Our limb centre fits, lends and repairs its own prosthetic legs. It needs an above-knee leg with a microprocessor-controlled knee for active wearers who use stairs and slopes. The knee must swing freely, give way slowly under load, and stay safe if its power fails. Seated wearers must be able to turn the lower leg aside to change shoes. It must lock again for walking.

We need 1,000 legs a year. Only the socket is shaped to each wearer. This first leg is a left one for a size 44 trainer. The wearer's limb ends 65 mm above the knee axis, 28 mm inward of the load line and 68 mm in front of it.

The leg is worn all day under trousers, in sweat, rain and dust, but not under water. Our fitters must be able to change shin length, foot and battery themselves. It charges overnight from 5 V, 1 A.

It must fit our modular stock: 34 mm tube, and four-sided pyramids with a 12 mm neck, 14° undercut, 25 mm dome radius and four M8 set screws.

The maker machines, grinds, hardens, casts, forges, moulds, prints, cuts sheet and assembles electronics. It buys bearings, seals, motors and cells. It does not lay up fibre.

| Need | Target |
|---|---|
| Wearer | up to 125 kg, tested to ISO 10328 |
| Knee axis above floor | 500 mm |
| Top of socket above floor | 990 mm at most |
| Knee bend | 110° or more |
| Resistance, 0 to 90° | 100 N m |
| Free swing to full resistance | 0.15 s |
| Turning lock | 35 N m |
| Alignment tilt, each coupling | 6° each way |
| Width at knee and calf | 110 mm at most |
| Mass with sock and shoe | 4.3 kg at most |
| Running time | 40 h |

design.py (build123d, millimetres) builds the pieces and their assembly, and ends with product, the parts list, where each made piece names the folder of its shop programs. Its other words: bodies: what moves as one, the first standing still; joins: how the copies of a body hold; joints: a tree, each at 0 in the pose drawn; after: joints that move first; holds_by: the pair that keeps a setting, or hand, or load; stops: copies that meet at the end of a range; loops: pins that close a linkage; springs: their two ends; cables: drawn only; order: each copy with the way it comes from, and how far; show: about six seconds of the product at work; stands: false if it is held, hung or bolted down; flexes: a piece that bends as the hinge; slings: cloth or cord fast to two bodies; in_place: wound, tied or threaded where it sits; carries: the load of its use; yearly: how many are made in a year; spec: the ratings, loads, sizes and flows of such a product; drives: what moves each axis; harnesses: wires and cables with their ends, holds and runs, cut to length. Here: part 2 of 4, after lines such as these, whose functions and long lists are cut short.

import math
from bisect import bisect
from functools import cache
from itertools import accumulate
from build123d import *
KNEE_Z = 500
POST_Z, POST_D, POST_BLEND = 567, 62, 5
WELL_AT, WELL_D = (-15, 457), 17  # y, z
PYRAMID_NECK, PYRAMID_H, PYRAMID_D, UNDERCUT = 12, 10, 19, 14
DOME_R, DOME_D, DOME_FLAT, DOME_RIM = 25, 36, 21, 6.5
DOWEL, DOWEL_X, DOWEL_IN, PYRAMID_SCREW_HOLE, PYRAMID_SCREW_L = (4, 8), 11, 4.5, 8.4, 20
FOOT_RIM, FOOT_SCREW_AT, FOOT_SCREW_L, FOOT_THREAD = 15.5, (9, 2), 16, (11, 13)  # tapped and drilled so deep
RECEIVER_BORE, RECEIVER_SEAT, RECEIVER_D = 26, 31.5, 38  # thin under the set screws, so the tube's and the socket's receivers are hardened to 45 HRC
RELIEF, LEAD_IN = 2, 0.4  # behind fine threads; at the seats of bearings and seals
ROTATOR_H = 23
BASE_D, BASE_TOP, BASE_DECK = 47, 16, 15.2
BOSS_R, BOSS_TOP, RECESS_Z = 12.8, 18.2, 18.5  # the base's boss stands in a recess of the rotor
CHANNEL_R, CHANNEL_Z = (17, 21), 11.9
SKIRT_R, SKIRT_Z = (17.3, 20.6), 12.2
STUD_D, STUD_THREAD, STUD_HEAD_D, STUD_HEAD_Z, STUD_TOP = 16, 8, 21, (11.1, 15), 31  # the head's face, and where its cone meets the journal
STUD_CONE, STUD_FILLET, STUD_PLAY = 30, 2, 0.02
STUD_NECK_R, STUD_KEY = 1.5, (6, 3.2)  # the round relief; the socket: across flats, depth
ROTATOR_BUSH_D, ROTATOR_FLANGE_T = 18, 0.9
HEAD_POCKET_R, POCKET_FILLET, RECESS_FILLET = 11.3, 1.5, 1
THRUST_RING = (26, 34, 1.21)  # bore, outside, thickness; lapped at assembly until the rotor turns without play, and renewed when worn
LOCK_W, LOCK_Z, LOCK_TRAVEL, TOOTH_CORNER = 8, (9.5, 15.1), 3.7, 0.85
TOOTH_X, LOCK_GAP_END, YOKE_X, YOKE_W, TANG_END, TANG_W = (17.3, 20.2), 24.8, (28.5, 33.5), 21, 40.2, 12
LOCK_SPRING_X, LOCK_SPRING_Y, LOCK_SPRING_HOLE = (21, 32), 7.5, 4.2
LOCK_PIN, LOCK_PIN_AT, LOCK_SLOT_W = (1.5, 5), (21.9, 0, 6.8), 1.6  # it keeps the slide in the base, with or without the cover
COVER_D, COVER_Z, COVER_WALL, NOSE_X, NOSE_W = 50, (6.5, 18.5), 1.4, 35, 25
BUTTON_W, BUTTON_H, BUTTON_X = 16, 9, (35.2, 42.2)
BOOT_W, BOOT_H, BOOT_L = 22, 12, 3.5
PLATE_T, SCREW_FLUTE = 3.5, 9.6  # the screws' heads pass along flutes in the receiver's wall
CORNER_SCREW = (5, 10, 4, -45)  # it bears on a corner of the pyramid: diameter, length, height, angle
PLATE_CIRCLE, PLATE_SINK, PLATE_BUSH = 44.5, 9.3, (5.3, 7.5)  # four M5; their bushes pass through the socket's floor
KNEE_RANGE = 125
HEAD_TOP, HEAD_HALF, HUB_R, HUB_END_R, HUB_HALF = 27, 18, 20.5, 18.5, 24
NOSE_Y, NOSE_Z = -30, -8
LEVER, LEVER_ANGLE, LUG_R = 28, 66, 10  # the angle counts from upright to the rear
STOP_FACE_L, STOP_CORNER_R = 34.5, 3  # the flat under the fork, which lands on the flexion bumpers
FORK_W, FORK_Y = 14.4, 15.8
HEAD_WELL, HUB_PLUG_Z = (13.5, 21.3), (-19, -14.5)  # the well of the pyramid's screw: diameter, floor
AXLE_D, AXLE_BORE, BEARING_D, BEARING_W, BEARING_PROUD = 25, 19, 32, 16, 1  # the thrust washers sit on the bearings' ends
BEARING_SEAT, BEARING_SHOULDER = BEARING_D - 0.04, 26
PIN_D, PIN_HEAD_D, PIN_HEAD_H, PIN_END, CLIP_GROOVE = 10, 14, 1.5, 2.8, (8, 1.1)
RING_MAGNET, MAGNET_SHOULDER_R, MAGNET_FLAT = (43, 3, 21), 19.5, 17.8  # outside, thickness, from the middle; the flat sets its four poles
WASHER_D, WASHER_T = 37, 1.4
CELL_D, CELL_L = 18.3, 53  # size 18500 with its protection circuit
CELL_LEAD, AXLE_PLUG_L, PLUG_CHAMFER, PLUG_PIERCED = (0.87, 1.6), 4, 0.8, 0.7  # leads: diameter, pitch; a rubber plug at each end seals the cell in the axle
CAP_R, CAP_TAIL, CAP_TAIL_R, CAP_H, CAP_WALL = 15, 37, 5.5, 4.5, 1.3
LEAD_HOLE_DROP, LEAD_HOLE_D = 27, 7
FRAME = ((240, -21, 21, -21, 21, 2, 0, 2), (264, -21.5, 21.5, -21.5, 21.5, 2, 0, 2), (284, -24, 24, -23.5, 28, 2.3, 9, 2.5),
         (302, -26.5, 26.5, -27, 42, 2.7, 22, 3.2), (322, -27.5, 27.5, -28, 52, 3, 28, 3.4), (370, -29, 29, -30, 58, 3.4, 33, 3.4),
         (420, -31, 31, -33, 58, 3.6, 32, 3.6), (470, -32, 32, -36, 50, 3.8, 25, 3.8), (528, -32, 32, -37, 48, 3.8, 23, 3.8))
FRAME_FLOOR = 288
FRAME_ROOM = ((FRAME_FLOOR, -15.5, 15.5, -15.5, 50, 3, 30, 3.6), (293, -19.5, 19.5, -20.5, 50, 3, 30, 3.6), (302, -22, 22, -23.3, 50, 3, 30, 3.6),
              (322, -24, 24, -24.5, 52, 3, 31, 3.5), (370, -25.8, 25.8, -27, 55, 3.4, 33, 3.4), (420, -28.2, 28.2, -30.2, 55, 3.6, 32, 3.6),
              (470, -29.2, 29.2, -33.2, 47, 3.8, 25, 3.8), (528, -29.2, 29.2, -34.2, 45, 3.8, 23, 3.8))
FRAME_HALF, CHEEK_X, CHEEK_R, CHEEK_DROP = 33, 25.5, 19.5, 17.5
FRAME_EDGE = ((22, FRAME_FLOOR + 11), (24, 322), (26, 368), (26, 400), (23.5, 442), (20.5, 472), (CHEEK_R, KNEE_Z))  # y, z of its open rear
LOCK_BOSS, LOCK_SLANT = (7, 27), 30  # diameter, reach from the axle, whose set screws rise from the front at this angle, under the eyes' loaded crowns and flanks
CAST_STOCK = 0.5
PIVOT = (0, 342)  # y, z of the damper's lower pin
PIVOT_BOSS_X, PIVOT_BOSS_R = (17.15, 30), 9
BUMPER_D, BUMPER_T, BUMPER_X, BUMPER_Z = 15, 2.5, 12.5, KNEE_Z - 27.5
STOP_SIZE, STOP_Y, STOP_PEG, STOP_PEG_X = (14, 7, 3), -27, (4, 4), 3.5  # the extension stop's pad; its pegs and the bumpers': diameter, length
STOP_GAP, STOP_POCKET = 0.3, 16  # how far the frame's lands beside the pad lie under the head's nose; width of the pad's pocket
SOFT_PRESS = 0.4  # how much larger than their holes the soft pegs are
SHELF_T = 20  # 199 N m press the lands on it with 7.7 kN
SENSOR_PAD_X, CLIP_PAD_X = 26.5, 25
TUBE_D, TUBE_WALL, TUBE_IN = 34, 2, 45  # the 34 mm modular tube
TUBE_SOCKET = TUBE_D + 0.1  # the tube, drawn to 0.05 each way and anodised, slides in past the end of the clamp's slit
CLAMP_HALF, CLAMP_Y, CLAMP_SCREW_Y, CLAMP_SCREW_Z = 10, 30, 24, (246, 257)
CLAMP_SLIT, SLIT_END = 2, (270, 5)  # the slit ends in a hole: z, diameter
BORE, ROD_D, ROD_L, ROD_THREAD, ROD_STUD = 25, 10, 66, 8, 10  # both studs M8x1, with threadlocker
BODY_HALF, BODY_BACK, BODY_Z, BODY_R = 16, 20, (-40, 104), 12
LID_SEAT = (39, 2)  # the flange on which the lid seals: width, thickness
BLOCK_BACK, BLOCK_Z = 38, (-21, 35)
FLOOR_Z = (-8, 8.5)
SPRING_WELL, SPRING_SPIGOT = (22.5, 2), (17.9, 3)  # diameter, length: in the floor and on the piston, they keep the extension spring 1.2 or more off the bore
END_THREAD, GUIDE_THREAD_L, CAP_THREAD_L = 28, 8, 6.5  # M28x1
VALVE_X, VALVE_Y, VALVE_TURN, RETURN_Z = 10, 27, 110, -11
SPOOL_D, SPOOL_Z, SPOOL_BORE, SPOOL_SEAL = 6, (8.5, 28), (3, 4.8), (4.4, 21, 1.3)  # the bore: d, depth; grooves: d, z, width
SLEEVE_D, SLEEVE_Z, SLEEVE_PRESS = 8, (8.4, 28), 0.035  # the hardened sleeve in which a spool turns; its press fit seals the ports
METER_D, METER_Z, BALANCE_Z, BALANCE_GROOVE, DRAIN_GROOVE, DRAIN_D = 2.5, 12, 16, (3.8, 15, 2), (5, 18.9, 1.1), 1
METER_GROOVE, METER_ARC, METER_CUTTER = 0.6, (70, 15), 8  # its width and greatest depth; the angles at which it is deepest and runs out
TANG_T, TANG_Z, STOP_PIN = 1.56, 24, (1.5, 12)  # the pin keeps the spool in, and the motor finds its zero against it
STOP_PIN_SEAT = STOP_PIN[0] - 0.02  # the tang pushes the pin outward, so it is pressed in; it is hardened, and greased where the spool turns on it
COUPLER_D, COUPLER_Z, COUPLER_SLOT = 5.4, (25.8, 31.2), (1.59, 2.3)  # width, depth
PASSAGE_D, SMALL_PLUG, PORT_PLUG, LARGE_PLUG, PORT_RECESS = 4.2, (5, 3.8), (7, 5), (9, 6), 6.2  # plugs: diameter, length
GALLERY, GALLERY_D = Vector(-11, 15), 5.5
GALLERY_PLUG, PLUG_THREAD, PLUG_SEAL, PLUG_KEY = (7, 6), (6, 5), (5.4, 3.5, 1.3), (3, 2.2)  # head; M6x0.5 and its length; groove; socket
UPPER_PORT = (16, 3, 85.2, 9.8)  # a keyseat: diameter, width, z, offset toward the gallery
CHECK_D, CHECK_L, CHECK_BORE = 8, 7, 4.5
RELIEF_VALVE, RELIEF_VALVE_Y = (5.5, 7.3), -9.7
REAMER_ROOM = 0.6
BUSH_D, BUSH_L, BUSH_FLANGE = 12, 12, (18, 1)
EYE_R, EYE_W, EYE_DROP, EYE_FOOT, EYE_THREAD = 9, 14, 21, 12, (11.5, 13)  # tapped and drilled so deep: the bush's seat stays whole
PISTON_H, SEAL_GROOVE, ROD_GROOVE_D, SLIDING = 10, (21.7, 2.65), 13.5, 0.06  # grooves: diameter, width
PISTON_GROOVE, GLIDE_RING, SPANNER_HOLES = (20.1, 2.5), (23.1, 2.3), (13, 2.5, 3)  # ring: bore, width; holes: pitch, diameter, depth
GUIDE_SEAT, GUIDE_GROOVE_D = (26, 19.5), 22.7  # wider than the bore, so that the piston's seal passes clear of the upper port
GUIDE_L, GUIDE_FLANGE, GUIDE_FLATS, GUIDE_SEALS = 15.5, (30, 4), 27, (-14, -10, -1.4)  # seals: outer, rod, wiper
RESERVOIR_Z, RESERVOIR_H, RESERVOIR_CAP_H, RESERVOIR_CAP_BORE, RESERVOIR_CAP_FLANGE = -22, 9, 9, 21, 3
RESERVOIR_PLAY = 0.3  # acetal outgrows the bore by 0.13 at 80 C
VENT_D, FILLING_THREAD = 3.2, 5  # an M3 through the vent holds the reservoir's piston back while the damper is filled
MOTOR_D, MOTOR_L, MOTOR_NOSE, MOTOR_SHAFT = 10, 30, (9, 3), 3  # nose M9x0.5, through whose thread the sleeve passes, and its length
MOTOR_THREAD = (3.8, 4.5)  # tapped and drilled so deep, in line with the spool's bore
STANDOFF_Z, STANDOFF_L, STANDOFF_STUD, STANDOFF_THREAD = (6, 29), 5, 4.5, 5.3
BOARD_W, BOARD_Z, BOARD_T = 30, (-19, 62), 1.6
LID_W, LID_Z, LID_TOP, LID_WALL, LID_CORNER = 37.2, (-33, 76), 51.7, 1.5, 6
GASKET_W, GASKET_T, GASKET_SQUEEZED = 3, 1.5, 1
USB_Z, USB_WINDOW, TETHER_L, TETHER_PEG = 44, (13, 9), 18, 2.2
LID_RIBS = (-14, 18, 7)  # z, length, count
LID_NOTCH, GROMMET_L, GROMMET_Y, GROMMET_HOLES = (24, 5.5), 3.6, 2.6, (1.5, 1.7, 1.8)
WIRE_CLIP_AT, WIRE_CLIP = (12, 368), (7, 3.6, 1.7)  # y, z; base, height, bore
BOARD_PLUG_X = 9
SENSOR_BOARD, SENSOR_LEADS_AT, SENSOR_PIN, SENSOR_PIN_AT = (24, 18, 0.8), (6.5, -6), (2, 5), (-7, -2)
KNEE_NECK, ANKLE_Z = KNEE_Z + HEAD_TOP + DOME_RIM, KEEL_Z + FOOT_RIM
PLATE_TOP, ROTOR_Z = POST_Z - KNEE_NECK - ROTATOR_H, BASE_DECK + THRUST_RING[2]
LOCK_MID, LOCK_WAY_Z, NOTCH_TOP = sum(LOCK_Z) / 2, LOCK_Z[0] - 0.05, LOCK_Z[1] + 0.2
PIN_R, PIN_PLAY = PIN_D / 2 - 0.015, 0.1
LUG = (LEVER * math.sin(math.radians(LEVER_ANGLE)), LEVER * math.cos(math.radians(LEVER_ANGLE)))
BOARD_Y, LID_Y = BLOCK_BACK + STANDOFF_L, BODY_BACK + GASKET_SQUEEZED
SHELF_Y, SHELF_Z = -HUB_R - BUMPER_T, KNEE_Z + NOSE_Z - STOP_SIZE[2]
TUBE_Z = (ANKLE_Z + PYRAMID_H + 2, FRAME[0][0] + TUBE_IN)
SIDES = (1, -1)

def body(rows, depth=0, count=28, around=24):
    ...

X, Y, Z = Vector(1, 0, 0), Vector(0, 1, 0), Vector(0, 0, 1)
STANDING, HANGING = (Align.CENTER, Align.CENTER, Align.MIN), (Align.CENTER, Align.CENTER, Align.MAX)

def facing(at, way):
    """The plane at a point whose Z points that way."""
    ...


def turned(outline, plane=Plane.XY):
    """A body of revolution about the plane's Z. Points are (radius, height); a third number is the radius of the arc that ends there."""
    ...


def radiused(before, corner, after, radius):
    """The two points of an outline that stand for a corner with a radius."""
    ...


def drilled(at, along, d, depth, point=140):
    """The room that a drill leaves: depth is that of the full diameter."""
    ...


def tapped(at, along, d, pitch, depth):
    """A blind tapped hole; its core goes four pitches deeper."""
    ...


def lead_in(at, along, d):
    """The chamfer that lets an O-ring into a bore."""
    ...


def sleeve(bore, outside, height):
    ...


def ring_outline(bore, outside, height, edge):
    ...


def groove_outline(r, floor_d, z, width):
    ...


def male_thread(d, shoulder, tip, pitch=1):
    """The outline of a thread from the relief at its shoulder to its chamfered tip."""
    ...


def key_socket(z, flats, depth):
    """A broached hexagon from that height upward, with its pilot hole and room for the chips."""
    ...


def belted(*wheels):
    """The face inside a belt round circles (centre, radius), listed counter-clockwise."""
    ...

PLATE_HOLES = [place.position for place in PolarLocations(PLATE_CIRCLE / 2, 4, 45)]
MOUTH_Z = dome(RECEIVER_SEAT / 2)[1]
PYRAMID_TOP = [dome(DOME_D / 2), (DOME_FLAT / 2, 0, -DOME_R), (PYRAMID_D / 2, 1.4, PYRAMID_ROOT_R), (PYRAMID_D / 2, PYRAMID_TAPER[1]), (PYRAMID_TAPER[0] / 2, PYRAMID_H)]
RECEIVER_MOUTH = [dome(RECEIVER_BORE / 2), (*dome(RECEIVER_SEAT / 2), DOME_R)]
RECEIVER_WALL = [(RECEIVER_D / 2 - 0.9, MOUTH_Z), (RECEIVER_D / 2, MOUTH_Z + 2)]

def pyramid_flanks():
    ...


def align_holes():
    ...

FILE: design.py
PYRAMID = [(4, -DOME_RIM), (DOME_D / 2, -DOME_RIM), *PYRAMID_TOP, (4, PYRAMID_H)]
DOWEL_PLACES = [Vector(side * DOWEL_X, 0) for side in SIDES]


def make_pyramid():
    """On the knee."""
    with BuildPart() as pyramid:
        add(turned(PYRAMID))
        add(pyramid_flanks(), mode=Mode.SUBTRACT)
        with Locations([at - Z * DOME_RIM for at in DOWEL_PLACES]):
            Cylinder(DOWEL[0] / 2, DOWEL[1] - DOWEL_IN + REAMER_ROOM, align=STANDING, mode=Mode.SUBTRACT)
    return pyramid.part


FOOT_PYRAMID = [(0, -FOOT_RIM), (DOME_D / 2 - LEAD_IN, -FOOT_RIM), (DOME_D / 2, LEAD_IN - FOOT_RIM), *PYRAMID_TOP, (0, PYRAMID_H)]
FOOT_SCREWS = [Vector(side * FOOT_SCREW_AT[0], FOOT_SCREW_AT[1]) for side in SIDES]


def make_foot_pyramid():
    """Its two blind threads end under the neck."""
    with BuildPart() as pyramid:
        add(turned(FOOT_PYRAMID))
        add(pyramid_flanks(), mode=Mode.SUBTRACT)
        with Locations([at - Z * FOOT_RIM for at in FOOT_SCREWS]):
            for d, depth in zip((8, 6.8), FOOT_THREAD):
                Cylinder(d / 2, depth, align=STANDING, mode=Mode.SUBTRACT)
    return pyramid.part


def dowel_holes(seat):
    """In the face, at that height, on which a pyramid stands."""
    return [drilled(at + Z * seat, -Z, DOWEL[0], DOWEL_IN, 118) for at in DOWEL_PLACES]


SOCKET_ADAPTER = [*RECEIVER_MOUTH, *RECEIVER_WALL, (RECEIVER_D / 2, PLATE_TOP - PLATE_T), (POST_D / 2 - 2, PLATE_TOP - PLATE_T), (POST_D / 2, PLATE_TOP - 1.5), (POST_D / 2, PLATE_TOP),
                  (RECEIVER_BORE / 2, PLATE_TOP)]
CORNER_PLANE = Plane(Rot(0, 0, CORNER_SCREW[3]) * facing((PYRAMID_D / 2 + CORNER_SCREW[1], 0, CORNER_SCREW[2]), X).location)


def make_socket_adapter():
    with BuildPart() as adapter:
        add(turned(SOCKET_ADAPTER))
        add(align_holes(), mode=Mode.SUBTRACT)
        with Locations(CORNER_PLANE):
            Hole(CORNER_SCREW[0] / 2, CORNER_SCREW[1])
        with Locations([facing(at + Z * (PLATE_TOP - PLATE_T), -Z) for at in PLATE_HOLES]):
            CounterSinkHole(PLATE_BUSH[0] / 2, PLATE_SINK / 2, counter_sink_angle=90)
            Cylinder(SCREW_FLUTE / 2, PLATE_TOP, align=STANDING, mode=Mode.SUBTRACT)
    return adapter.part


TUBE_SPIGOT = (TUBE_D / 2 - TUBE_WALL - 0.1, TUBE_Z[0] - ANKLE_Z, 40)  # radius, shoulder, length
SPIGOT_TAPER = (28, 4)  # its bore widens to this as the tube takes over the moment, from so far above the shoulder
TUBE_RECEIVER = [*RECEIVER_MOUTH, *RECEIVER_WALL, (RECEIVER_D / 2, TUBE_SPIGOT[1] - 2), (TUBE_D / 2, TUBE_SPIGOT[1]), TUBE_SPIGOT[:2],
                 (TUBE_SPIGOT[0], sum(TUBE_SPIGOT[1:]) - 1), (TUBE_SPIGOT[0] - 0.3, sum(TUBE_SPIGOT[1:])), (SPIGOT_TAPER[0] / 2, sum(TUBE_SPIGOT[1:])),
                 (RECEIVER_BORE / 2, TUBE_SPIGOT[1] + SPIGOT_TAPER[1])]


def make_tube_receiver():
    with BuildPart() as receiver:
        add(turned(TUBE_RECEIVER))
        add(align_holes(), mode=Mode.SUBTRACT)
    return receiver.part


# ======== Rotator ========
def on_cone(r, lift=0):
    """The point at that radius on the bearing face of the stud's head, or so far above it."""
    return r, STUD_HEAD_Z[1] + lift - (r - STUD_D / 2) * math.tan(math.radians(STUD_CONE))


CONE_SEAT = [on_cone(r, ROTATOR_FLANGE_T) for r in (ROTATOR_BUSH_D / 2, HEAD_POCKET_R)]
POCKET_MOUTH = (HEAD_POCKET_R, STUD_HEAD_Z[0])
ROTATOR_BASE = [*RECEIVER_MOUTH, (BASE_D / 2 - 2.2, MOUTH_Z), (BASE_D / 2 - 1.7, MOUTH_Z + 0.5), (BASE_D / 2, COVER_Z[0]), (BASE_D / 2, BASE_TOP - 0.4), (BASE_D / 2 - 0.4, BASE_TOP),
                (BOSS_R, BASE_TOP), (BOSS_R, BOSS_TOP - 0.6), (BOSS_R - 0.6, BOSS_TOP), (ROTATOR_BUSH_D / 2, BOSS_TOP), CONE_SEAT[0], *radiused(*CONE_SEAT, POCKET_MOUTH, POCKET_FILLET),
                POCKET_MOUTH, *radiused(POCKET_MOUTH, (RECEIVER_BORE / 2, STUD_HEAD_Z[0]), RECEIVER_MOUTH[0], RECESS_FILLET)]


def lock_spring_holes():
    return [Solid.make_cylinder(LOCK_SPRING_HOLE / 2, LOCK_SPRING_X[1] - LOCK_SPRING_X[0], facing((LOCK_SPRING_X[0], side * LOCK_SPRING_Y, LOCK_MID), X)) for side in SIDES]


def lock_way():
    with BuildSketch() as way:
        with Locations((TOOTH_X[0] - LOCK_TRAVEL, 0)):
            RectangleRounded(14, LOCK_W, TOOTH_CORNER - 0.05, align=(Align.MIN, Align.CENTER))
    return way.sketch


def make_rotator_base():
    with BuildPart() as base:
        add(turned(ROTATOR_BASE))
        for floor, inner in ((BASE_DECK, BOSS_R), (CHANNEL_Z, CHANNEL_R[0])):
            with BuildSketch(Plane.XY.offset(floor)):
                Circle(CHANNEL_R[1])
                Circle(inner, mode=Mode.SUBTRACT)
            extrude(amount=10, mode=Mode.SUBTRACT)
        extrude(Pos(0, 0, LOCK_WAY_Z) * lock_way(), 10, mode=Mode.SUBTRACT)
        add(align_holes() + lock_spring_holes(), mode=Mode.SUBTRACT)
        add(drilled((*LOCK_PIN_AT[:2], LOCK_WAY_Z), -Z, LOCK_PIN[0], LOCK_WAY_Z - LOCK_PIN_AT[2], 118), mode=Mode.SUBTRACT)
    return base.part


STUD_ROOT, RECESS_R = STUD_THREAD / 2 - 0.7, BOSS_R + 0.3
ROTOR = [(STUD_THREAD / 2, RECESS_Z + 0.6), (STUD_THREAD / 2 + 0.6, RECESS_Z), *radiused((0, RECESS_Z), (RECESS_R, RECESS_Z), (RECESS_R, ROTOR_Z), RECESS_FILLET),
         (RECESS_R, ROTOR_Z), (SKIRT_R[0], ROTOR_Z), (SKIRT_R[0], SKIRT_Z), (SKIRT_R[1] - 0.3, SKIRT_Z), (SKIRT_R[1], SKIRT_Z + 0.3), (SKIRT_R[1], ROTATOR_H + PYRAMID_TOP[0][1] - 0.4),
         *[(r, z + ROTATOR_H, *arc) for r, z, *arc in PYRAMID_TOP], (STUD_THREAD / 2, ROTATOR_H + PYRAMID_H)]


def make_rotor():
    """Its skirt has one notch, for the lock's tooth."""
    with BuildPart() as rotor:
        add(turned(ROTOR))
        with Locations((0, 0, ROTATOR_H)):
            add(pyramid_flanks(), mode=Mode.SUBTRACT)
        with Locations((SKIRT_R[0], 0, NOTCH_TOP)):
            Box(10, LOCK_W, 5, align=HANGING, mode=Mode.SUBTRACT)
    return rotor.part


STUD_NECK_Z = RECESS_Z + STUD_NECK_R
STUD_THREAD_Z = STUD_NECK_Z + math.sqrt(STUD_NECK_R ** 2 - (STUD_NECK_R - 0.7) ** 2)
JOURNAL_R, HEAD_RIM = STUD_D / 2 - STUD_PLAY, on_cone(STUD_HEAD_D / 2)
ROTATOR_STUD = [(0, STUD_HEAD_Z[0]), (STUD_HEAD_D / 2, STUD_HEAD_Z[0]), HEAD_RIM, *radiused(HEAD_RIM, on_cone(JOURNAL_R), (JOURNAL_R, RECESS_Z), STUD_FILLET), (JOURNAL_R, RECESS_Z),
                (STUD_ROOT + STUD_NECK_R, RECESS_Z), (STUD_ROOT, STUD_NECK_Z, STUD_NECK_R), (STUD_THREAD / 2, STUD_THREAD_Z, STUD_NECK_R),
                (STUD_THREAD / 2, STUD_TOP - 0.7), (STUD_ROOT, STUD_TOP), (0, STUD_TOP)]


def make_rotator_stud():
    with BuildPart() as stud:
        add(turned(ROTATOR_STUD))
        add(key_socket(STUD_HEAD_Z[0], *STUD_KEY), mode=Mode.SUBTRACT)
    return stud.part


BUSH_RIM, BUSH_R = on_cone(STUD_HEAD_D / 2, STUD_PLAY), ROTATOR_BUSH_D / 2 - STUD_PLAY
ROTATOR_BUSH = [BUSH_RIM, on_cone(STUD_HEAD_D / 2, ROTATOR_FLANGE_T), on_cone(BUSH_R, ROTATOR_FLANGE_T), (BUSH_R, BOSS_TOP - 0.3), (BUSH_R - 0.3, BOSS_TOP), (STUD_D / 2, BOSS_TOP),
                *radiused((STUD_D / 2, BOSS_TOP), on_cone(STUD_D / 2, STUD_PLAY), BUSH_RIM, STUD_FILLET + 0.2)]


def make_rotator_bush():
    return turned(ROTATOR_BUSH)


def make_thrust_ring():
    return sleeve(*THRUST_RING)


def lock_plan():
    with BuildSketch() as plan:
        for start, end, width in ((TOOTH_X[0], YOKE_X[0], LOCK_W - 0.06), (*YOKE_X, YOKE_W), (YOKE_X[1], TANG_END, TANG_W)):
            with Locations((start, 0)):
                Rectangle(end - start, width, align=(Align.MIN, Align.CENTER))
        fillet([v for v in plan.vertices() if v.X < YOKE_X[0] - 1], TOOTH_CORNER)
        fillet([v for v in plan.vertices() if YOKE_X[0] - 1 < v.X < TANG_END - 1 and abs(v.Y) < YOKE_W / 2 - 1], 1.3)
    return plan.sketch


LOCK_SLOT_X = (LOCK_PIN_AT[0] + (LOCK_SLOT_W - LOCK_PIN[0]) / 2, LOCK_PIN_AT[0] + LOCK_TRAVEL + 0.3)


def make_lock_slide():
    """Pushed in, its tooth stands inside the rotor's skirt, which then runs through the gap behind it."""
    with BuildPart() as slide:
        extrude(Pos(0, 0, LOCK_Z[0]) * lock_plan(), LOCK_Z[1] - LOCK_Z[0])
        with Locations((TOOTH_X[1], 0, CHANNEL_Z)):
            Box(LOCK_GAP_END - TOOTH_X[1], YOKE_W, 5, align=(Align.MIN, Align.CENTER, Align.MIN), mode=Mode.SUBTRACT)
        add(lock_spring_holes(), mode=Mode.SUBTRACT)
        with BuildSketch():
            SlotCenterPoint((sum(LOCK_SLOT_X) / 2, 0), (LOCK_SLOT_X[1], 0), LOCK_SLOT_W)
        extrude(amount=LOCK_Z[1], mode=Mode.SUBTRACT)
    return slide.part


def cover_plan(inset):
    with BuildSketch() as plan:
        add(belted(((0, 0), COVER_D / 2 - inset), *[((NOSE_X - 2, side * (2 - NOSE_W / 2)), 2 - inset) for side in SIDES]))
    return plan.sketch


def cover_room():
    """What the core of the mould forms: the inside, and the gate for the button."""
    with BuildPart() as room:
        loft([Pos(0, 0, COVER_Z[0]) * cover_plan(COVER_WALL - 0.05), Pos(0, 0, COVER_Z[1] - 1.3) * cover_plan(COVER_WALL + 0.05)])
        fillet(room.edges().group_by(Axis.Z)[-1], 0.4)
        with BuildSketch(Plane.YZ.offset(NOSE_X - 3)):
            with Locations((0, COVER_Z[0])):
                Trapezoid(BUTTON_W + 1, COVER_Z[1] - COVER_Z[0] - 1.3, 89, align=(Align.CENTER, Align.MIN))
        extrude(amount=5)
    return room.part


def make_rotator_cover():
    with BuildPart() as cover:
        extrude(Pos(0, 0, COVER_Z[0]) * cover_plan(0), COVER_Z[1] - COVER_Z[0], taper=0.7)
        fillet(cover.edges().group_by(Axis.Z)[-1], 1)
        add(cover_room(), mode=Mode.SUBTRACT)
        Cylinder(SKIRT_R[1] + 0.3, 50, mode=Mode.SUBTRACT)
    return cover.part


def make_button():
    """Built along Z, from its open end."""
    with BuildPart() as button:
        with BuildSketch():
            RectangleRounded(BUTTON_W, BUTTON_H, 2)
        extrude(amount=BUTTON_X[1] - BUTTON_X[0], taper=1)
        fillet(button.edges().group_by(Axis.Z)[-1], 0.8)
        with BuildSketch():
            Rectangle(TANG_W + 0.2, LOCK_Z[1] - LOCK_Z[0] + 0.2)
        extrude(amount=TANG_END - BUTTON_X[0], taper=0.7, mode=Mode.SUBTRACT)
    return button.part


def make_button_boot():
    with BuildPart() as boot:
        with BuildSketch():
            RectangleRounded(BOOT_W, BOOT_H, 3)
        extrude(amount=BOOT_L, taper=2)
        fillet(boot.edges().group_by(Axis.Z)[-1], 0.8)
        with BuildSketch():
            RectangleRounded(BUTTON_W + 0.4, BUTTON_H + 0.4, 2.2)
        extrude(amount=BOOT_L, mode=Mode.SUBTRACT)
    return boot.part


# ======== Knee ========
def head_profile():
    with BuildSketch() as side:
        corner = Vector(STOP_CORNER_R - HUB_R, -STOP_FACE_L).rotate(Axis.Z, KNEE_RANGE)
        add(belted(((0, 0), HUB_R), ((corner.X, corner.Y), STOP_CORNER_R), (LUG, LUG_R)))
        Polygon((NOSE_Y, NOSE_Z), (0, NOSE_Z), (HEAD_HALF + 6, HEAD_TOP - 12), (HEAD_HALF, HEAD_TOP), (-HEAD_HALF, HEAD_TOP), (NOSE_Y, 6), align=None)
        fillet([side.vertices().sort_by_distance(near)[0] for near in ((-HUB_R, NOSE_Z, 0), (HEAD_HALF + 3, HUB_R, 0))], 6.5)
        fillet(side.vertices().sort_by_distance((NOSE_Y, 6, 0))[0], 25)
        fillet(side.vertices().sort_by_distance((NOSE_Y, NOSE_Z, 0))[0], 1)
    return side.sketch


def magnet_seat(play=0):
    with BuildSketch() as seat:
        Circle(HUB_END_R + play)
        with Locations((0, MAGNET_FLAT + play)):
            Rectangle(HUB_END_R, 2, align=(Align.CENTER, Align.MIN), mode=Mode.SUBTRACT)
    return seat.sketch


def make_knee_head():
    """Its nose lands on the extension stop; its fork holds the damper's rod and meets the flexion bumpers."""
    with BuildPart() as head:
        extrude(Plane.YZ * head_profile(), HEAD_HALF, both=True)
        for r, end in ((HUB_END_R, HUB_HALF), (MAGNET_SHOULDER_R, -RING_MAGNET[2])):
            with BuildSketch(Plane.YZ):
                Circle(r)
            extrude(amount=end)
        extrude(Plane.YZ * magnet_seat(), -HUB_HALF)
        with Locations(Plane.YZ):
            Hole(BEARING_SHOULDER / 2)
            with Locations(LUG):
                Hole(PIN_D / 2)
        with Locations([facing((side * HUB_HALF, 0, 0), X * side) for side in SIDES]):
            Cylinder(BEARING_SEAT / 2, BEARING_W - BEARING_PROUD, align=HANGING, mode=Mode.SUBTRACT)
            Cone(BEARING_SEAT / 2, BEARING_SEAT / 2 + LEAD_IN, LEAD_IN, align=HANGING, mode=Mode.SUBTRACT)
        with Locations((0, FORK_Y, 0)):
            Box(FORK_W, 30, 80, align=(Align.CENTER, Align.MIN, Align.CENTER), mode=Mode.SUBTRACT)
        with Locations(facing(Z * -HUB_R, -Z)):
            CounterBoreHole(PYRAMID_SCREW_HOLE / 2, HEAD_WELL[0] / 2, HUB_R + HEAD_WELL[1])
        add([*dowel_holes(HEAD_TOP), lead_in((HEAD_HALF, *LUG), -X, PIN_D)], mode=Mode.SUBTRACT)
    return head.part


AXLE = ring_outline(AXLE_BORE, AXLE_D - 0.02, 2 * FRAME_HALF, 0.6)


def make_axle():
    """The needles run on it, and the cell lies in it."""
    return turned(AXLE)


def make_axle_plug():
    return turned(ring_outline(0, AXLE_BORE + 2 * SOFT_PRESS, AXLE_PLUG_L, PLUG_CHAMFER))


def make_lead_plug():
    """The same moulding, pierced: it closes round each of the cell's three leads."""
    with BuildPart() as plug:
        add(make_axle_plug())
        with GridLocations(CELL_LEAD[1], 0, 3, 1):
            Hole(PLUG_PIERCED / 2)
    return plug.part


def pin_outline(grip):
    r, groove = PIN_R, grip + PIN_PLAY
    return [(0, -PIN_HEAD_H), (PIN_HEAD_D / 2 - 0.5, -PIN_HEAD_H), (PIN_HEAD_D / 2, 0.5 - PIN_HEAD_H), (PIN_HEAD_D / 2, 0), (r, 0),
            *groove_outline(r, CLIP_GROOVE[0], groove, CLIP_GROOVE[1]), (r, grip + PIN_END - 0.5), (r - 0.5, grip + PIN_END), (0, grip + PIN_END)]


def make_upper_pin():
    return turned(pin_outline(2 * HEAD_HALF))


def make_lower_pin():
    return turned(pin_outline(2 * PIVOT_BOSS_X[1]))


WASHER_BORE = BEARING_D - 0.08
THRUST_WASHER = [(WASHER_BORE / 2, 0), (WASHER_D / 2, 0), (WASHER_D / 2, WASHER_T - 0.6), (WASHER_D / 2 - 0.9, WASHER_T), (WASHER_BORE / 2, WASHER_T)]


def make_thrust_washer():
    """Its chamfer leads the head in between the cheeks."""
    return turned(THRUST_WASHER)


def make_bumper():
    """A pad of 55 Shore D: kneeling with 100 N m presses the two with 12 MPa."""
    with BuildPart() as bumper:
        with BuildSketch():
            Circle(BUMPER_D / 2)
        extrude(amount=BUMPER_T, taper=2)
        fillet(bumper.edges().group_by(Axis.Z)[-1], 0.5)
        Cylinder((STOP_PEG[0] + SOFT_PRESS) / 2, STOP_PEG[1] - 0.3, align=HANGING)
        chamfer(bumper.edges().group_by(Axis.Z)[0], 0.5)
    return bumper.part


def make_extension_stop():
    """A pad of 55 Shore D under the middle of the head's nose. When it has given by 0.3, the frame's lands beside it take over"""
    with BuildPart() as stop:
        with BuildSketch():
            RectangleRounded(*STOP_SIZE[:2], 2.5)
        extrude(amount=STOP_SIZE[2], taper=2)
        fillet(stop.edges().group_by(Axis.Z)[-1], 0.5)
        with GridLocations(2 * STOP_PEG_X, 0, 2, 1):
            Cylinder((STOP_PEG[0] + SOFT_PRESS) / 2, STOP_PEG[1] - 0.3, align=HANGING)
        chamfer(stop.edges().group_by(Axis.Z)[0], 0.5)
    return stop.part


def cap_plan(inset):
    return belted(((0, 0), CAP_R - inset), ((0, -CAP_TAIL), CAP_TAIL_R - inset))


def make_axle_cap():
    """Its tail covers the cell's lead; its open collar enters the axle and keeps plug and cell in."""
    with BuildPart() as cap:
        extrude(cap_plan(0), CAP_H, taper=3)
        fillet(cap.edges().group_by(Axis.Z)[-1], 1.5)
        extrude(cap_plan(CAP_WALL), CAP_H - CAP_WALL, taper=3, mode=Mode.SUBTRACT)
        with BuildSketch(Plane.XZ.rotated((0, 0, -60))):
            r, reach = AXLE_BORE / 2 - 0.1, CELL_L / 2 + AXLE_PLUG_L + 0.1 - FRAME_HALF
            Polygon((r - 1.1, reach), (r - 0.15, reach), (r, CAP_H - CAP_WALL), (r - 1.25, CAP_H - CAP_WALL), align=None)
        revolve(axis=Axis.Z, revolution_arc=300)
        with Locations((0, -CAP_TAIL)):
            Cone(4.3, 4.4, CAP_H - CAP_WALL, align=STANDING)
        with Locations((0, -CAP_TAIL, CAP_H)):
            CounterBoreHole(1.7, 3.1, 2.5)
    return cap.part

def frame_opening():
    """All that lies behind and above the frame's rim."""
    with BuildPart() as opening:
        with BuildSketch(Plane.YZ):
            with BuildLine():
                FilletPolyline(*FRAME_EDGE, radius=60)
                CenterArc((0, KNEE_Z), CHEEK_R, 0, 90)
                sweep_r = FRAME_EDGE[0][1] - FRAME_FLOOR
                foot = (FRAME_EDGE[0][0] + sweep_r, FRAME_FLOOR)
                Polyline((0, KNEE_Z + CHEEK_R), (-50, KNEE_Z + CHEEK_R), (-50, 540), (70, 540), (70, FRAME_FLOOR), foot)
                RadiusArc(foot, FRAME_EDGE[0], sweep_r)
            make_face()
        extrude(amount=50, both=True)
    return opening.part


def frame_room(wider=0):
    return body(FRAME_ROOM, -wider, 40, 32)


AXLE_SCREW_X = (CHEEK_X + FRAME_HALF) / 2
LOCK_SCREW_PLANES = [facing((side * AXLE_SCREW_X, 0, KNEE_Z), -Y.rotate(Axis.X, LOCK_SLANT)) for side in SIDES]


@cache
def frame_casting(stock=0):
    """A deep channel, open at the rear, with stock on its side pads, on the knee's stop and in its tube socket."""
    with BuildPart() as room:
        add(frame_room())
        for side in SIDES:
            # cheeks, pads for the sensor and the screws, pads for the wire clips
            for x, low, height in ((CHEEK_X - CAST_STOCK, KNEE_Z - CHEEK_DROP, 60), (SENSOR_PAD_X, WELL_AT[1] - 5, 40), (CLIP_PAD_X, WIRE_CLIP_AT[1] - 5, 10)):
                with BuildSketch(Plane.YZ.offset(side * x)):
                    with Locations((0, low)):
                        Rectangle(120, height, align=(Align.CENTER, Align.MIN))
                extrude(amount=side * 12, mode=Mode.SUBTRACT)
            with BuildSketch(Plane.YZ.offset(side * (PIVOT_BOSS_X[0] - CAST_STOCK))):  # bosses of the lower pin
                SlotCenterPoint((-20, PIVOT[1]), PIVOT, 2 * PIVOT_BOSS_R)
            extrude(amount=side * 12, mode=Mode.SUBTRACT)
        with BuildSketch(Plane.XZ.offset(-SHELF_Y)):  # shelf of the stop, bosses of the bumpers
            with Locations((0, SHELF_Z - SHELF_T / 2)):
                Rectangle(80, SHELF_T)
            with Locations((0, SHELF_Z)):  # the stop's lands, before they are milled
                Rectangle(2 * HEAD_HALF, 2 * (STOP_SIZE[2] - STOP_GAP + CAST_STOCK))
            with Locations([(side * BUMPER_X, BUMPER_Z + 4) for side in SIDES]):
                SlotCenterToCenter(8, BUMPER_D, rotation=90)
        extrude(amount=20, mode=Mode.SUBTRACT)
    with BuildPart() as frame:
        add(body(FRAME, 0, 28, 32))
        with BuildSketch(Plane.YZ):
            with Locations((WELL_AT[0] - 7, WELL_AT[1] - 7)):
                RectangleRounded(60, 85, 7, align=Align.MIN)
        extrude(amount=FRAME_HALF + stock, both=True)
        with BuildSketch(Plane.YZ):
            SlotCenterPoint((20, PIVOT[1]), PIVOT, 2 * PIVOT_BOSS_R + 1)
        extrude(amount=PIVOT_BOSS_X[1] + stock, both=True)
        with BuildSketch(Plane.YZ):  # ears of the tube clamp
            with Locations((0, FRAME[0][0])):
                RectangleRounded(CLAMP_Y, sum(CLAMP_SCREW_Z) - 2 * FRAME[0][0], 4, align=Align.MIN)
        extrude(amount=CLAMP_HALF, both=True)
        with Locations(LOCK_SCREW_PLANES):
            Cylinder(LOCK_BOSS[0] / 2, LOCK_BOSS[1], align=STANDING)
        add(frame_opening(), mode=Mode.SUBTRACT)
        add(room.part, mode=Mode.SUBTRACT)
        Cylinder(TUBE_SOCKET / 2 - stock, TUBE_Z[1] - stock, align=STANDING, mode=Mode.SUBTRACT)
        Cylinder(TUBE_D / 2 - 3, FRAME_FLOOR + 1, align=STANDING, mode=Mode.SUBTRACT)
    return frame.part


# What is milled from the rear, between the cheeks and between the bosses: half its width, z of its middle, how far it reaches from there
FRAME_GAPS = ((CHEEK_X, KNEE_Z, CHEEK_R), (PIVOT_BOSS_X[0], PIVOT[1], PIVOT_BOSS_R + 1))
SENSOR_PIN_HOLE = Vector(-FRAME_HALF, SENSOR_PIN_AT[0], KNEE_Z - LEAD_HOLE_DROP + SENSOR_PIN_AT[1])


def make_frame():
    with BuildPart() as frame:
        add(frame_casting())
        for half, z, reach in FRAME_GAPS:
            with Locations((0, 0, z)):
                Box(2 * half, 2 * reach + 1, 2 * reach + 1, mode=Mode.SUBTRACT)
        # The stop's lands, and the pocket of its pad between them
        for width, front, floor in ((2 * HEAD_HALF + 1, NOSE_Y - 0.5, KNEE_Z + NOSE_Z - STOP_GAP), (STOP_POCKET, NOSE_Y - 1.5, SHELF_Z)):
            with Locations((0, front, floor)):
                Box(width, SHELF_Y + 1 - front, 4, align=(Align.CENTER, Align.MIN, Align.MIN), mode=Mode.SUBTRACT)
        with BuildSketch(Plane.YZ):
            for at, d in (((0, KNEE_Z), AXLE_D), (PIVOT, PIN_D), (WELL_AT, 4), ((0, KNEE_Z - CAP_TAIL), 3)):
                with Locations(at):
                    Circle(d / 2)
        extrude(amount=40, both=True, mode=Mode.SUBTRACT)
        add([lead_in((FRAME_HALF, 0, KNEE_Z), -X, AXLE_D), lead_in((PIVOT_BOSS_X[1], *PIVOT), -X, PIN_D), lead_in(Z * FRAME[0][0], Z, TUBE_SOCKET)], mode=Mode.SUBTRACT)
        for side, lead, clamp in ((1, LEAD_HOLE_D, 5.5), (-1, 2.5, 5)):  # the sensor's screw is reached through the lead's hole
            with BuildSketch(Plane.YZ):
                with Locations((0, KNEE_Z - LEAD_HOLE_DROP)):
                    Circle(lead / 2)
                with Locations([(CLAMP_SCREW_Y, z) for z in CLAMP_SCREW_Z]):
                    Circle(clamp / 2)
            extrude(amount=side * 40, mode=Mode.SUBTRACT)
        add(drilled(SENSOR_PIN_HOLE, X, SENSOR_PIN[0], 8), mode=Mode.SUBTRACT)
        with Locations(LOCK_SCREW_PLANES):
            Cylinder(2, 30, align=STANDING, mode=Mode.SUBTRACT)
        with Locations([facing((side * x, y, z), way) for side in SIDES for x, y, z, way in ((BUMPER_X, SHELF_Y, BUMPER_Z, Y), (STOP_PEG_X, STOP_Y, SHELF_Z, Z))]):
            Hole(STOP_PEG[0] / 2, STOP_PEG[1])
        with BuildSketch(Plane.XZ):
            with Locations((0, SLIT_END[0])):
                Rectangle(CLAMP_SLIT, TUBE_IN, align=(Align.CENTER, Align.MAX))
                Circle(SLIT_END[1] / 2)
        extrude(amount=-40, mode=Mode.SUBTRACT)
    return frame.part


def make_tube():
    return sleeve(TUBE_D - 2 * TUBE_WALL, TUBE_D, TUBE_Z[1] - TUBE_Z[0])


def make_sensor_board():
    with BuildPart() as board:
        with BuildSketch():
            RectangleRounded(*SENSOR_BOARD[:2], 1)
            Circle(1.35, mode=Mode.SUBTRACT)
            with Locations(SENSOR_PIN_AT):
                Circle(SENSOR_PIN[0] / 2 + 0.1, mode=Mode.SUBTRACT)
        extrude(amount=SENSOR_BOARD[2])
    return board.part


# ======== Damper ========
# Flexion: lower chamber, flexion valve (+X), return gallery, check valve, long gallery, upper chamber.
# Extension: upper chamber, long gallery, extension valve (-X), return gallery, check valve, lower chamber.
# The reservoir keeps 1.6 bar or more on the return gallery. A relief valve in the floor opens from the lower chamber into the reservoir;
# 220 bar push on it with 0.52 kN, and its press fit holds over 2 kN.
SPOOL_MOUTHS = [Vector(side * VALVE_X, VALVE_Y, BLOCK_Z[1]) for side in SIDES]
# Check valves: mouth, direction of flow, depth of the valve's inlet, depth of the passage beyond it
CHECK_VALVES = [(Vector(1, VALVE_Y, BLOCK_Z[0]), Z, 15, 35), (Vector(-9, BLOCK_BACK, 1), -Y, 12.5, BLOCK_BACK - GALLERY.Y)]
# Cross drillings, each closed by a plug: mouth, direction, depth. From the check valve into the lower chamber; from the return gallery into the reservoir,
# on the side away from the long gallery; the return gallery; the two valves' outlets
PASSAGES = [((CHECK_VALVES[0][0].X, BLOCK_BACK, FLOOR_Z[1] + 4.5), -Y, BLOCK_BACK - 10), ((VALVE_X, BLOCK_BACK, RETURN_Z), -Y, BLOCK_BACK - 4),
            ((BODY_HALF, VALVE_Y, RETURN_Z), -X, BODY_HALF + VALVE_X + 2.5), *[((side * VALVE_X, VALVE_Y, BLOCK_Z[0]), Z, SPOOL_Z[0] - BLOCK_Z[0]) for side in SIDES]]
# Two holes cross each spool's bore. The oil of the upper one passes round the spool, and comes back to the far end of the lower one
# through a plugged recess: the spool is fed from both sides, and no pressure loads it sideways. Mouth of the recess, depth of the holes
FEEDS = [(Vector(side * VALVE_X, BLOCK_BACK, (METER_Z + BALANCE_Z) / 2), BLOCK_BACK - end) for side, end in zip(SIDES, (5, GALLERY.Y))]


def make_cylinder():
    with BuildPart() as cylinder:
        from_front = (Align.CENTER, Align.MIN, Align.MIN)
        with Locations((0, -BODY_HALF, BODY_Z[0])):
            Box(2 * BODY_HALF, BODY_HALF + BODY_BACK, BODY_Z[1] - BODY_Z[0], align=from_front)
        fillet(cylinder.edges().filter_by(Axis.Z).group_by(Axis.Y)[0], BODY_R)
        with Locations((0, BODY_BACK - LID_SEAT[1], BODY_Z[0])):
            Box(*LID_SEAT, BODY_Z[1] - BODY_Z[0], align=from_front)
        with Locations((0, BODY_BACK, BLOCK_Z[0])):
            Box(2 * BODY_HALF, BLOCK_BACK - BODY_BACK, BLOCK_Z[1] - BLOCK_Z[0], align=from_front)
        with Locations(Z * BODY_Z[1]):
            Hole(GUIDE_SEAT[0] / 2, GUIDE_SEAT[1])
        add(lead_in(Z * (BODY_Z[1] - GUIDE_SEAT[1]), -Z, BORE), mode=Mode.SUBTRACT)
        for end, floor, way, thread, seat in ((BODY_Z[1], FLOOR_Z[1] + SPRING_WELL[1], -Z, GUIDE_THREAD_L, GUIDE_SEAT[0]), (BODY_Z[0], FLOOR_Z[0], Z, CAP_THREAD_L, BORE)):
            with Locations(facing(Z * end, way)):
                for d, depth in ((BORE, abs(end - floor)), (END_THREAD - 1, thread + RELIEF), (END_THREAD, thread)):
                    Cylinder(d / 2, depth, align=STANDING, mode=Mode.SUBTRACT)
            with Locations(facing(GALLERY + Z * end, way)):
                for d, depth in (GALLERY_PLUG, (PLUG_THREAD[0], PLUG_L + 1)):
                    Cylinder(d / 2, depth, align=STANDING, mode=Mode.SUBTRACT)
            add([lead_in(Z * end + way * (thread + RELIEF), way, seat), lead_in(GALLERY + Z * end, way, GALLERY_PLUG[0])], mode=Mode.SUBTRACT)
        with Locations(Z * FLOOR_Z[1]):
            Cylinder(SPRING_WELL[0] / 2, SPRING_WELL[1], align=STANDING, mode=Mode.SUBTRACT)
        with Locations(GALLERY):
            Hole(GALLERY_D / 2)
        with Locations(GALLERY.normalized() * UPPER_PORT[3] + Z * UPPER_PORT[2]):
            Cylinder(UPPER_PORT[0] / 2, UPPER_PORT[1], align=STANDING, mode=Mode.SUBTRACT)
        with Locations((0, RELIEF_VALVE_Y, FLOOR_Z[0])):
            Cylinder(RELIEF_VALVE[0] / 2, RELIEF_VALVE[1] + REAMER_ROOM, align=STANDING, mode=Mode.SUBTRACT)
            Cylinder(PASSAGE_D / 2, FLOOR_Z[1] + SPRING_WELL[1] - FLOOR_Z[0], align=STANDING, mode=Mode.SUBTRACT)
        for mouth in SPOOL_MOUTHS:
            with Locations(mouth):
                for d, depth in ((SLEEVE_D, BLOCK_Z[1] - SLEEVE_Z[0]), (MOTOR_NOSE[0] - 0.5, MOTOR_THREAD[1]), (MOTOR_NOSE[0], MOTOR_THREAD[0])):
                    Cylinder(d / 2, depth, align=HANGING, mode=Mode.SUBTRACT)
        for mouth, depth in FEEDS:
            add([drilled((mouth.X, BLOCK_BACK, z), -Y, METER_D, depth) for z in (METER_Z, BALANCE_Z)], mode=Mode.SUBTRACT)
            add(drilled((mouth.X, BLOCK_BACK, STOP_PIN_Z), -Y, STOP_PIN_SEAT, BLOCK_BACK - VALVE_Y), mode=Mode.SUBTRACT)
            with Locations(facing(mouth, -Y)):
                Cylinder(PORT_PLUG[0] / 2, PORT_RECESS, align=STANDING, mode=Mode.SUBTRACT)
        for mouth, way, inlet, depth in CHECK_VALVES:
            add(drilled(mouth, way, CHECK_BORE, depth), mode=Mode.SUBTRACT)
            with Locations(facing(mouth, way)):
                for d, length in (LARGE_PLUG, (CHECK_D, inlet + CHECK_L)):
                    Cylinder(d / 2, length + REAMER_ROOM, align=STANDING, mode=Mode.SUBTRACT)
        for mouth, way, depth in PASSAGES:
            add(drilled(mouth, way, PASSAGE_D, depth), mode=Mode.SUBTRACT)
            with Locations(facing(mouth, way)):
                Cylinder(SMALL_PLUG[0] / 2, SMALL_PLUG[1] + REAMER_ROOM, align=STANDING, mode=Mode.SUBTRACT)
        add([tapped((0, BLOCK_BACK, z), -Y, 3, 0.5, STANDOFF_THREAD) for z in STANDOFF_Z], mode=Mode.SUBTRACT)
        with Locations(Plane.YZ):
            Hole(BUSH_D / 2)
    return cylinder.part


ROD_R = ROD_D / 2 - 0.025
PISTON_ROD = [(0, -ROD_STUD), *male_thread(ROD_THREAD, 0, -ROD_STUD)[::-1], (ROD_R - 0.3, 0), (ROD_R, 0.8), (ROD_R, ROD_L - 0.8), (ROD_R - 0.3, ROD_L),
              *male_thread(ROD_THREAD, ROD_L, ROD_L + ROD_STUD), (0, ROD_L + ROD_STUD)]


def make_piston_rod():
    return turned(PISTON_ROD)


def piston_outline(height, bore, play, groove):
    r = (BORE - play) / 2
    return [(bore / 2, 0), (r - 0.4, 0), (r, 0.4), *groove_outline(r, groove[0], (height - groove[1]) / 2, groove[1]), (r, height - 0.4), (r - 0.4, height), (bore / 2, height)]


PISTON = [(ROD_THREAD / 2, -SPRING_SPIGOT[1]), (SPRING_SPIGOT[0] / 2 - LEAD_IN, -SPRING_SPIGOT[1]), (SPRING_SPIGOT[0] / 2, LEAD_IN - SPRING_SPIGOT[1]), (SPRING_SPIGOT[0] / 2, 0),
          *piston_outline(PISTON_H, ROD_THREAD, SLIDING, PISTON_GROOVE)[1:]]
SPANNER_PLACES = [Vector(side * SPANNER_HOLES[0] / 2, 0, -SPRING_SPIGOT[1]) for side in SIDES]
RESERVOIR_PISTON = piston_outline(RESERVOIR_H, 0, RESERVOIR_PLAY, SEAL_GROOVE)


def make_piston():
    """A pin spanner in its two holes, turned against the eye, tightens both of the rod's threads."""
    with BuildPart() as piston:
        add(turned(PISTON))
        add([drilled(at, Z, *SPANNER_HOLES[1:], 118) for at in SPANNER_PLACES], mode=Mode.SUBTRACT)
    return piston.part


def make_reservoir_piston():
    with BuildPart() as piston:
        add(turned(RESERVOIR_PISTON))
        add(tapped((0, 0, 0), Z, 3, 0.5, FILLING_THREAD), mode=Mode.SUBTRACT)
    return piston.part


PLUG_R, PLUG_L = GALLERY_PLUG[0] / 2 - 0.025, GALLERY_PLUG[1] + PLUG_THREAD[1]
PLUG = [(0, 0), (PLUG_R, 0), *groove_outline(PLUG_R, *PLUG_SEAL), (PLUG_R, GALLERY_PLUG[1] - REAMER_ROOM), (PLUG_R - 0.15, GALLERY_PLUG[1]),
        *male_thread(PLUG_THREAD[0], GALLERY_PLUG[1], PLUG_L, 0.5), (0, PLUG_L)]


def make_gallery_plug():
    """One at each end of the long gallery: the damper is filled by the lower and bled by the upper."""
    with BuildPart() as plug:
        add(turned(PLUG))
        add(key_socket(0, *PLUG_KEY), mode=Mode.SUBTRACT)
    return plug.part


def eye_profile():
    with BuildSketch() as side:
        add(belted(((0, 0), EYE_R), *[((side * (1 - EYE_FOOT / 2), 1 - EYE_DROP), 1) for side in SIDES]))
    return side.sketch


def make_rod_eye():
    with BuildPart() as eye:
        extrude(Plane.YZ * eye_profile(), EYE_W / 2, both=True)
        with Locations(Plane.YZ):
            Hole(BUSH_D / 2)
        with Locations(Z * -EYE_DROP):
            for d, depth in zip((ROD_THREAD, ROD_THREAD - 1), EYE_THREAD):
                Cylinder(d / 2, depth, align=STANDING, mode=Mode.SUBTRACT)
    return eye.part


GUIDE_R = (GUIDE_SEAT[0] - SLIDING) / 2
ROD_GUIDE = [(ROD_D / 2, -GUIDE_L), (GUIDE_R - 0.4, -GUIDE_L), (GUIDE_R, 0.4 - GUIDE_L), *groove_outline(GUIDE_R, GUIDE_GROOVE_D, GUIDE_SEALS[0], SEAL_GROOVE[1]),
             (GUIDE_R, 0.5 - GUIDE_THREAD_L), *male_thread(END_THREAD, 0, 0.5 - GUIDE_THREAD_L)[::-1], (GUIDE_FLANGE[0] / 2, 0), (GUIDE_FLANGE[0] / 2, GUIDE_FLANGE[1] - 1),
             (GUIDE_FLANGE[0] / 2 - 1, GUIDE_FLANGE[1]), (ROD_D / 2, GUIDE_FLANGE[1]),
             *[p for z in GUIDE_SEALS[:0:-1] for p in groove_outline(ROD_D / 2, ROD_GROOVE_D, z, SEAL_GROOVE[1])[::-1]]]


def make_rod_guide():
    with BuildPart() as guide:
        add(turned(ROD_GUIDE))
        with GridLocations(0, GUIDE_FLATS + 10, 1, 2):
            Box(30, 10, GUIDE_FLANGE[1], align=STANDING, mode=Mode.SUBTRACT)
    return guide.part


RESERVOIR_CAP = [(VENT_D / 2, -RESERVOIR_CAP_H), (10.5, -RESERVOIR_CAP_H), (12, 1.5 - RESERVOIR_CAP_H), (12, -RESERVOIR_CAP_FLANGE),
                 (14.5, -RESERVOIR_CAP_FLANGE), (15, 0.5 - RESERVOIR_CAP_FLANGE), (15, 0), *male_thread(END_THREAD, 0, CAP_THREAD_L - 0.3),
                 (RESERVOIR_CAP_BORE / 2, CAP_THREAD_L - 0.3), (RESERVOIR_CAP_BORE / 2, 1.5 - RESERVOIR_CAP_H), (VENT_D / 2, 1.5 - RESERVOIR_CAP_H)]


def make_reservoir_cap():
    """Vented behind the reservoir's piston."""
    with BuildPart() as cap:
        add(turned(RESERVOIR_CAP))
        with GridLocations(0, GUIDE_FLATS + 10, 1, 2):
            Box(30, 10, RESERVOIR_CAP_FLANGE, align=HANGING, mode=Mode.SUBTRACT)
    return cap.part


SPOOL_R = SPOOL_D / 2 - 0.008
SPOOL_GROOVES = (BALANCE_GROOVE, DRAIN_GROOVE, SPOOL_SEAL)
SPOOL = [(0, SPOOL_Z[0]), (SPOOL_R - 0.2, SPOOL_Z[0]), (SPOOL_R, SPOOL_Z[0] + 0.2), *[p for groove in SPOOL_GROOVES for p in groove_outline(SPOOL_R, *groove)],
         (SPOOL_R, SPOOL_Z[1]), (0, SPOOL_Z[1])]
# The way of the cutter's centre along a metering groove
METER_PATH = [Vector((SPOOL_D + METER_CUTTER) / 2 - METER_GROOVE * (1 - share), 0).rotate(Axis.Z, METER_ARC[0] + share * (METER_ARC[1] - METER_ARC[0])) for share in (0, 0.5, 1)]
TANG_ANGLE, STOP_PIN_Z = 180 - VALVE_TURN / 2, TANG_Z + STOP_PIN[0] / 2 + 0.05
STOP_PIN_END = (TANG_T / 2 + STOP_PIN[0] / 2 * math.sin(math.radians(VALVE_TURN / 2))) / math.cos(math.radians(VALVE_TURN / 2)) - STOP_PIN[0] / 10


def make_valve_spool():
    """Oil enters by two opposed ports and leaves along the axis. The first 50 degrees shut the ports and set the swing; over the next 50
    two tapered grooves meter the stance, from 0.7 mm2 evenly to nothing. A drained groove keeps the pressure off the seal."""
    with BuildPart() as spool:
        add(turned(SPOOL))
        drain = DRAIN_GROOVE[1] + DRAIN_GROOVE[2] / 2
        add([drilled(Z * SPOOL_Z[0], Z, *SPOOL_BORE), drilled(Z * SPOOL_Z[0], Z, DRAIN_D + 0.2, drain + 0.7 - SPOOL_Z[0])], mode=Mode.SUBTRACT)
        for z, d in ((METER_Z, METER_D), (drain, DRAIN_D)):
            with Locations(facing(Z * z, Y)):
                Hole(d / 2)
        with BuildSketch(Plane.XY.offset(METER_Z)):
            with PolarLocations(0, 2):
                SlotArc(Edge.make_three_point_arc(*METER_PATH), METER_CUTTER)
        extrude(amount=METER_GROOVE / 2, both=True, mode=Mode.SUBTRACT)
        with Locations(Pos(0, 0, TANG_Z) * Rot(0, 0, TANG_ANGLE)), GridLocations(0, TANG_T + SPOOL_D, 1, 2):
            Box(SPOOL_D, SPOOL_D, SPOOL_D, align=STANDING, mode=Mode.SUBTRACT)
    return spool.part


SLEEVE_R = (SLEEVE_D + SLEEVE_PRESS) / 2
VALVE_SLEEVE = [(SPOOL_D / 2, SLEEVE_Z[0]), (SLEEVE_R - 0.25, SLEEVE_Z[0]), (SLEEVE_R, SLEEVE_Z[0] + 0.8), (SLEEVE_R, SLEEVE_Z[1]), (SPOOL_D / 2 + 0.3, SLEEVE_Z[1]), (SPOOL_D / 2, SLEEVE_Z[1] - 0.8)]
SLEEVE_PIN_HOLE = STOP_PIN[0] + 0.1


def make_valve_sleeve():
    """Its ports stand in line with the block's, kept so by the stop pin. Pressing in closes its bore by 0.01; it is then lapped to its spool"""
    with BuildPart() as bush:
        add(turned(VALVE_SLEEVE))
        with Locations([facing(Z * z, Y) for z in (METER_Z, BALANCE_Z)]):
            Hole(METER_D / 2)
        add(drilled((0, SLEEVE_R, STOP_PIN_Z), -Y, SLEEVE_PIN_HOLE, SLEEVE_R), mode=Mode.SUBTRACT)
    return bush.part


def make_valve_coupler():
    """Its crossed slots let motor and spool lie out of line."""
    with BuildPart() as coupler:
        with Locations(Z * COUPLER_Z[0]):
            Cylinder(COUPLER_D / 2, COUPLER_Z[1] - COUPLER_Z[0], align=STANDING)
            Box(SPOOL_D, *COUPLER_SLOT, align=STANDING, mode=Mode.SUBTRACT)
        with Locations(Z * COUPLER_Z[1]):
            Box(COUPLER_SLOT[0], SPOOL_D, COUPLER_SLOT[1], align=HANGING, mode=Mode.SUBTRACT)
    return coupler.part


def make_main_board():
    with BuildPart() as board:
        with BuildSketch():
            with Locations((0, sum(BOARD_Z) / 2)):
                RectangleRounded(BOARD_W, BOARD_Z[1] - BOARD_Z[0], 2)
            with Locations([(0, z) for z in STANDOFF_Z]):
                Circle(1.6, mode=Mode.SUBTRACT)
        extrude(amount=BOARD_T)
    return board.part


LID_H, LID_BOSS_Z = LID_TOP - LID_Y, BOARD_Y + BOARD_T + STANDOFF_L - LID_Y


def lid_plan(inset):
    with BuildSketch() as plan:
        with Locations((0, sum(LID_Z) / 2)):
            RectangleRounded(LID_W - 2 * inset, LID_Z[1] - LID_Z[0] - 2 * inset, LID_CORNER - inset)
    return plan.sketch


def lid_room():
    """The inside of the lid, with the notch for the leads."""
    with BuildPart() as room:
        extrude(lid_plan(LID_WALL), LID_H - LID_WALL, taper=1)
        fillet(room.edges().group_by(Axis.Z)[-1], 1.5)
        with BuildSketch(Plane.XZ.offset(-LID_Z[0])):
            Trapezoid(*LID_NOTCH, 85, align=(Align.CENTER, Align.MIN))
        extrude(amount=3, both=True)
    return room.part


def make_lid():
    """Built from its rim up; when its two wells sit on the standoffs, the rim has squeezed the gasket by a third. The beeper sounds through its wall."""
    with BuildPart() as lid:
        extrude(lid_plan(0), LID_H, taper=1)
        fillet(lid.edges().group_by(Axis.Z)[-1], 3)
        add(lid_room(), mode=Mode.SUBTRACT)
        with BuildSketch(Plane.XY.offset(LID_H)):
            with Locations((0, LID_RIBS[0])), GridLocations(3.6, 0, LID_RIBS[2], 1):
                SlotOverall(LID_RIBS[1], 1.2, rotation=90)
        extrude(amount=0.7)
        with Locations([(0, z, LID_BOSS_Z) for z in STANDOFF_Z]):
            Cone(4.5, 4.7, LID_H - LID_BOSS_Z - 0.5, align=STANDING)
            Hole(1.7, 5)
            with Locations((0, 0, LID_WALL)):
                Cone(3.1, 3.3, 5, align=STANDING, mode=Mode.SUBTRACT)
        with BuildSketch(Plane.XY.offset(LID_H)):
            with Locations((0, USB_Z)):
                RectangleRounded(*USB_WINDOW, 2)
            with Locations((0, USB_Z + TETHER_L)):
                Circle(TETHER_PEG / 2)
        extrude(amount=-LID_WALL, mode=Mode.SUBTRACT)
    return lid.part


def make_lid_gasket():
    """Closed-cell foam, self-adhesive."""
    with BuildPart() as gasket:
        with BuildSketch():
            add(lid_plan((LID_WALL - GASKET_W) / 2))
            add(lid_plan((LID_WALL + GASKET_W) / 2), mode=Mode.SUBTRACT)
        extrude(amount=GASKET_T)
    return gasket.part


def make_grommet():
    """Three bundles are pressed in through its slits, which face the lid; the lid's notch then squeezes it shut."""
    with BuildPart() as grommet:
        with BuildSketch():
            Trapezoid(LID_NOTCH[0] + 1.2, LID_NOTCH[1] + 0.5, 85, align=(Align.CENTER, Align.MIN))
        extrude(amount=GROMMET_L)
        with BuildSketch():
            with Locations((0, -GASKET_SQUEEZED)):
                RectangleRounded(LID_NOTCH[0] + 2, LID_NOTCH[1] + 2.5, 1, align=(Align.CENTER, Align.MIN))
        extrude(amount=-1.5)
        with BuildSketch():
            for k, d in enumerate(GROMMET_HOLES, -1):
                with Locations((-k * BOARD_PLUG_X, GROMMET_Y)):
                    Circle(d / 2)
                    Rectangle(0.4, LID_NOTCH[1], align=(Align.CENTER, Align.MIN))
        extrude(amount=GROMMET_L, both=True, mode=Mode.SUBTRACT)
    return grommet.part


CAP_TAB = (7, 4, 0.9)  # width, reach, and the gap under it for a fingernail


def make_socket_cap():
    """Closes the charging and programming socket; it is peeled off by its tab, and hangs on its tether."""
    edge = USB_WINDOW[1] / 2 + 1.5
    with BuildPart() as cap:
        with BuildSketch():
            RectangleRounded(USB_WINDOW[0] + 6, 2 * edge, 3.5)
        extrude(amount=2.5)
        fillet(cap.edges().group_by(Axis.Z)[-1], 0.4)
        with BuildSketch():
            RectangleRounded(USB_WINDOW[0] + 0.12, USB_WINDOW[1] + 0.12, 2.06)
        extrude(amount=-2)
        chamfer(cap.edges().group_by(Axis.Z)[0], 0.5)
        with BuildSketch(Plane.XY.offset(1.3)):
            RectangleRounded(USB_WINDOW[0] - 2, USB_WINDOW[1] - 2, 1)
        extrude(amount=-4, mode=Mode.SUBTRACT)
        with BuildSketch(Plane.XY.offset(CAP_TAB[2])):
            with Locations((0, -edge)):
                RectangleRounded(CAP_TAB[0], 2 * CAP_TAB[1], 2.5)
        extrude(amount=1.1)
        with BuildSketch():
            with Locations((0, TETHER_L)):
                Rectangle(3, TETHER_L - edge + 1, align=(Align.CENTER, Align.MAX))
                Circle(2.5)
        extrude(amount=0.8)
        with Locations((0, TETHER_L)):
            Cylinder((TETHER_PEG + SOFT_PRESS) / 2, 2.5, align=HANGING)
        chamfer(cap.edges().group_by(Axis.Z)[0], 0.5)
    return cap.part
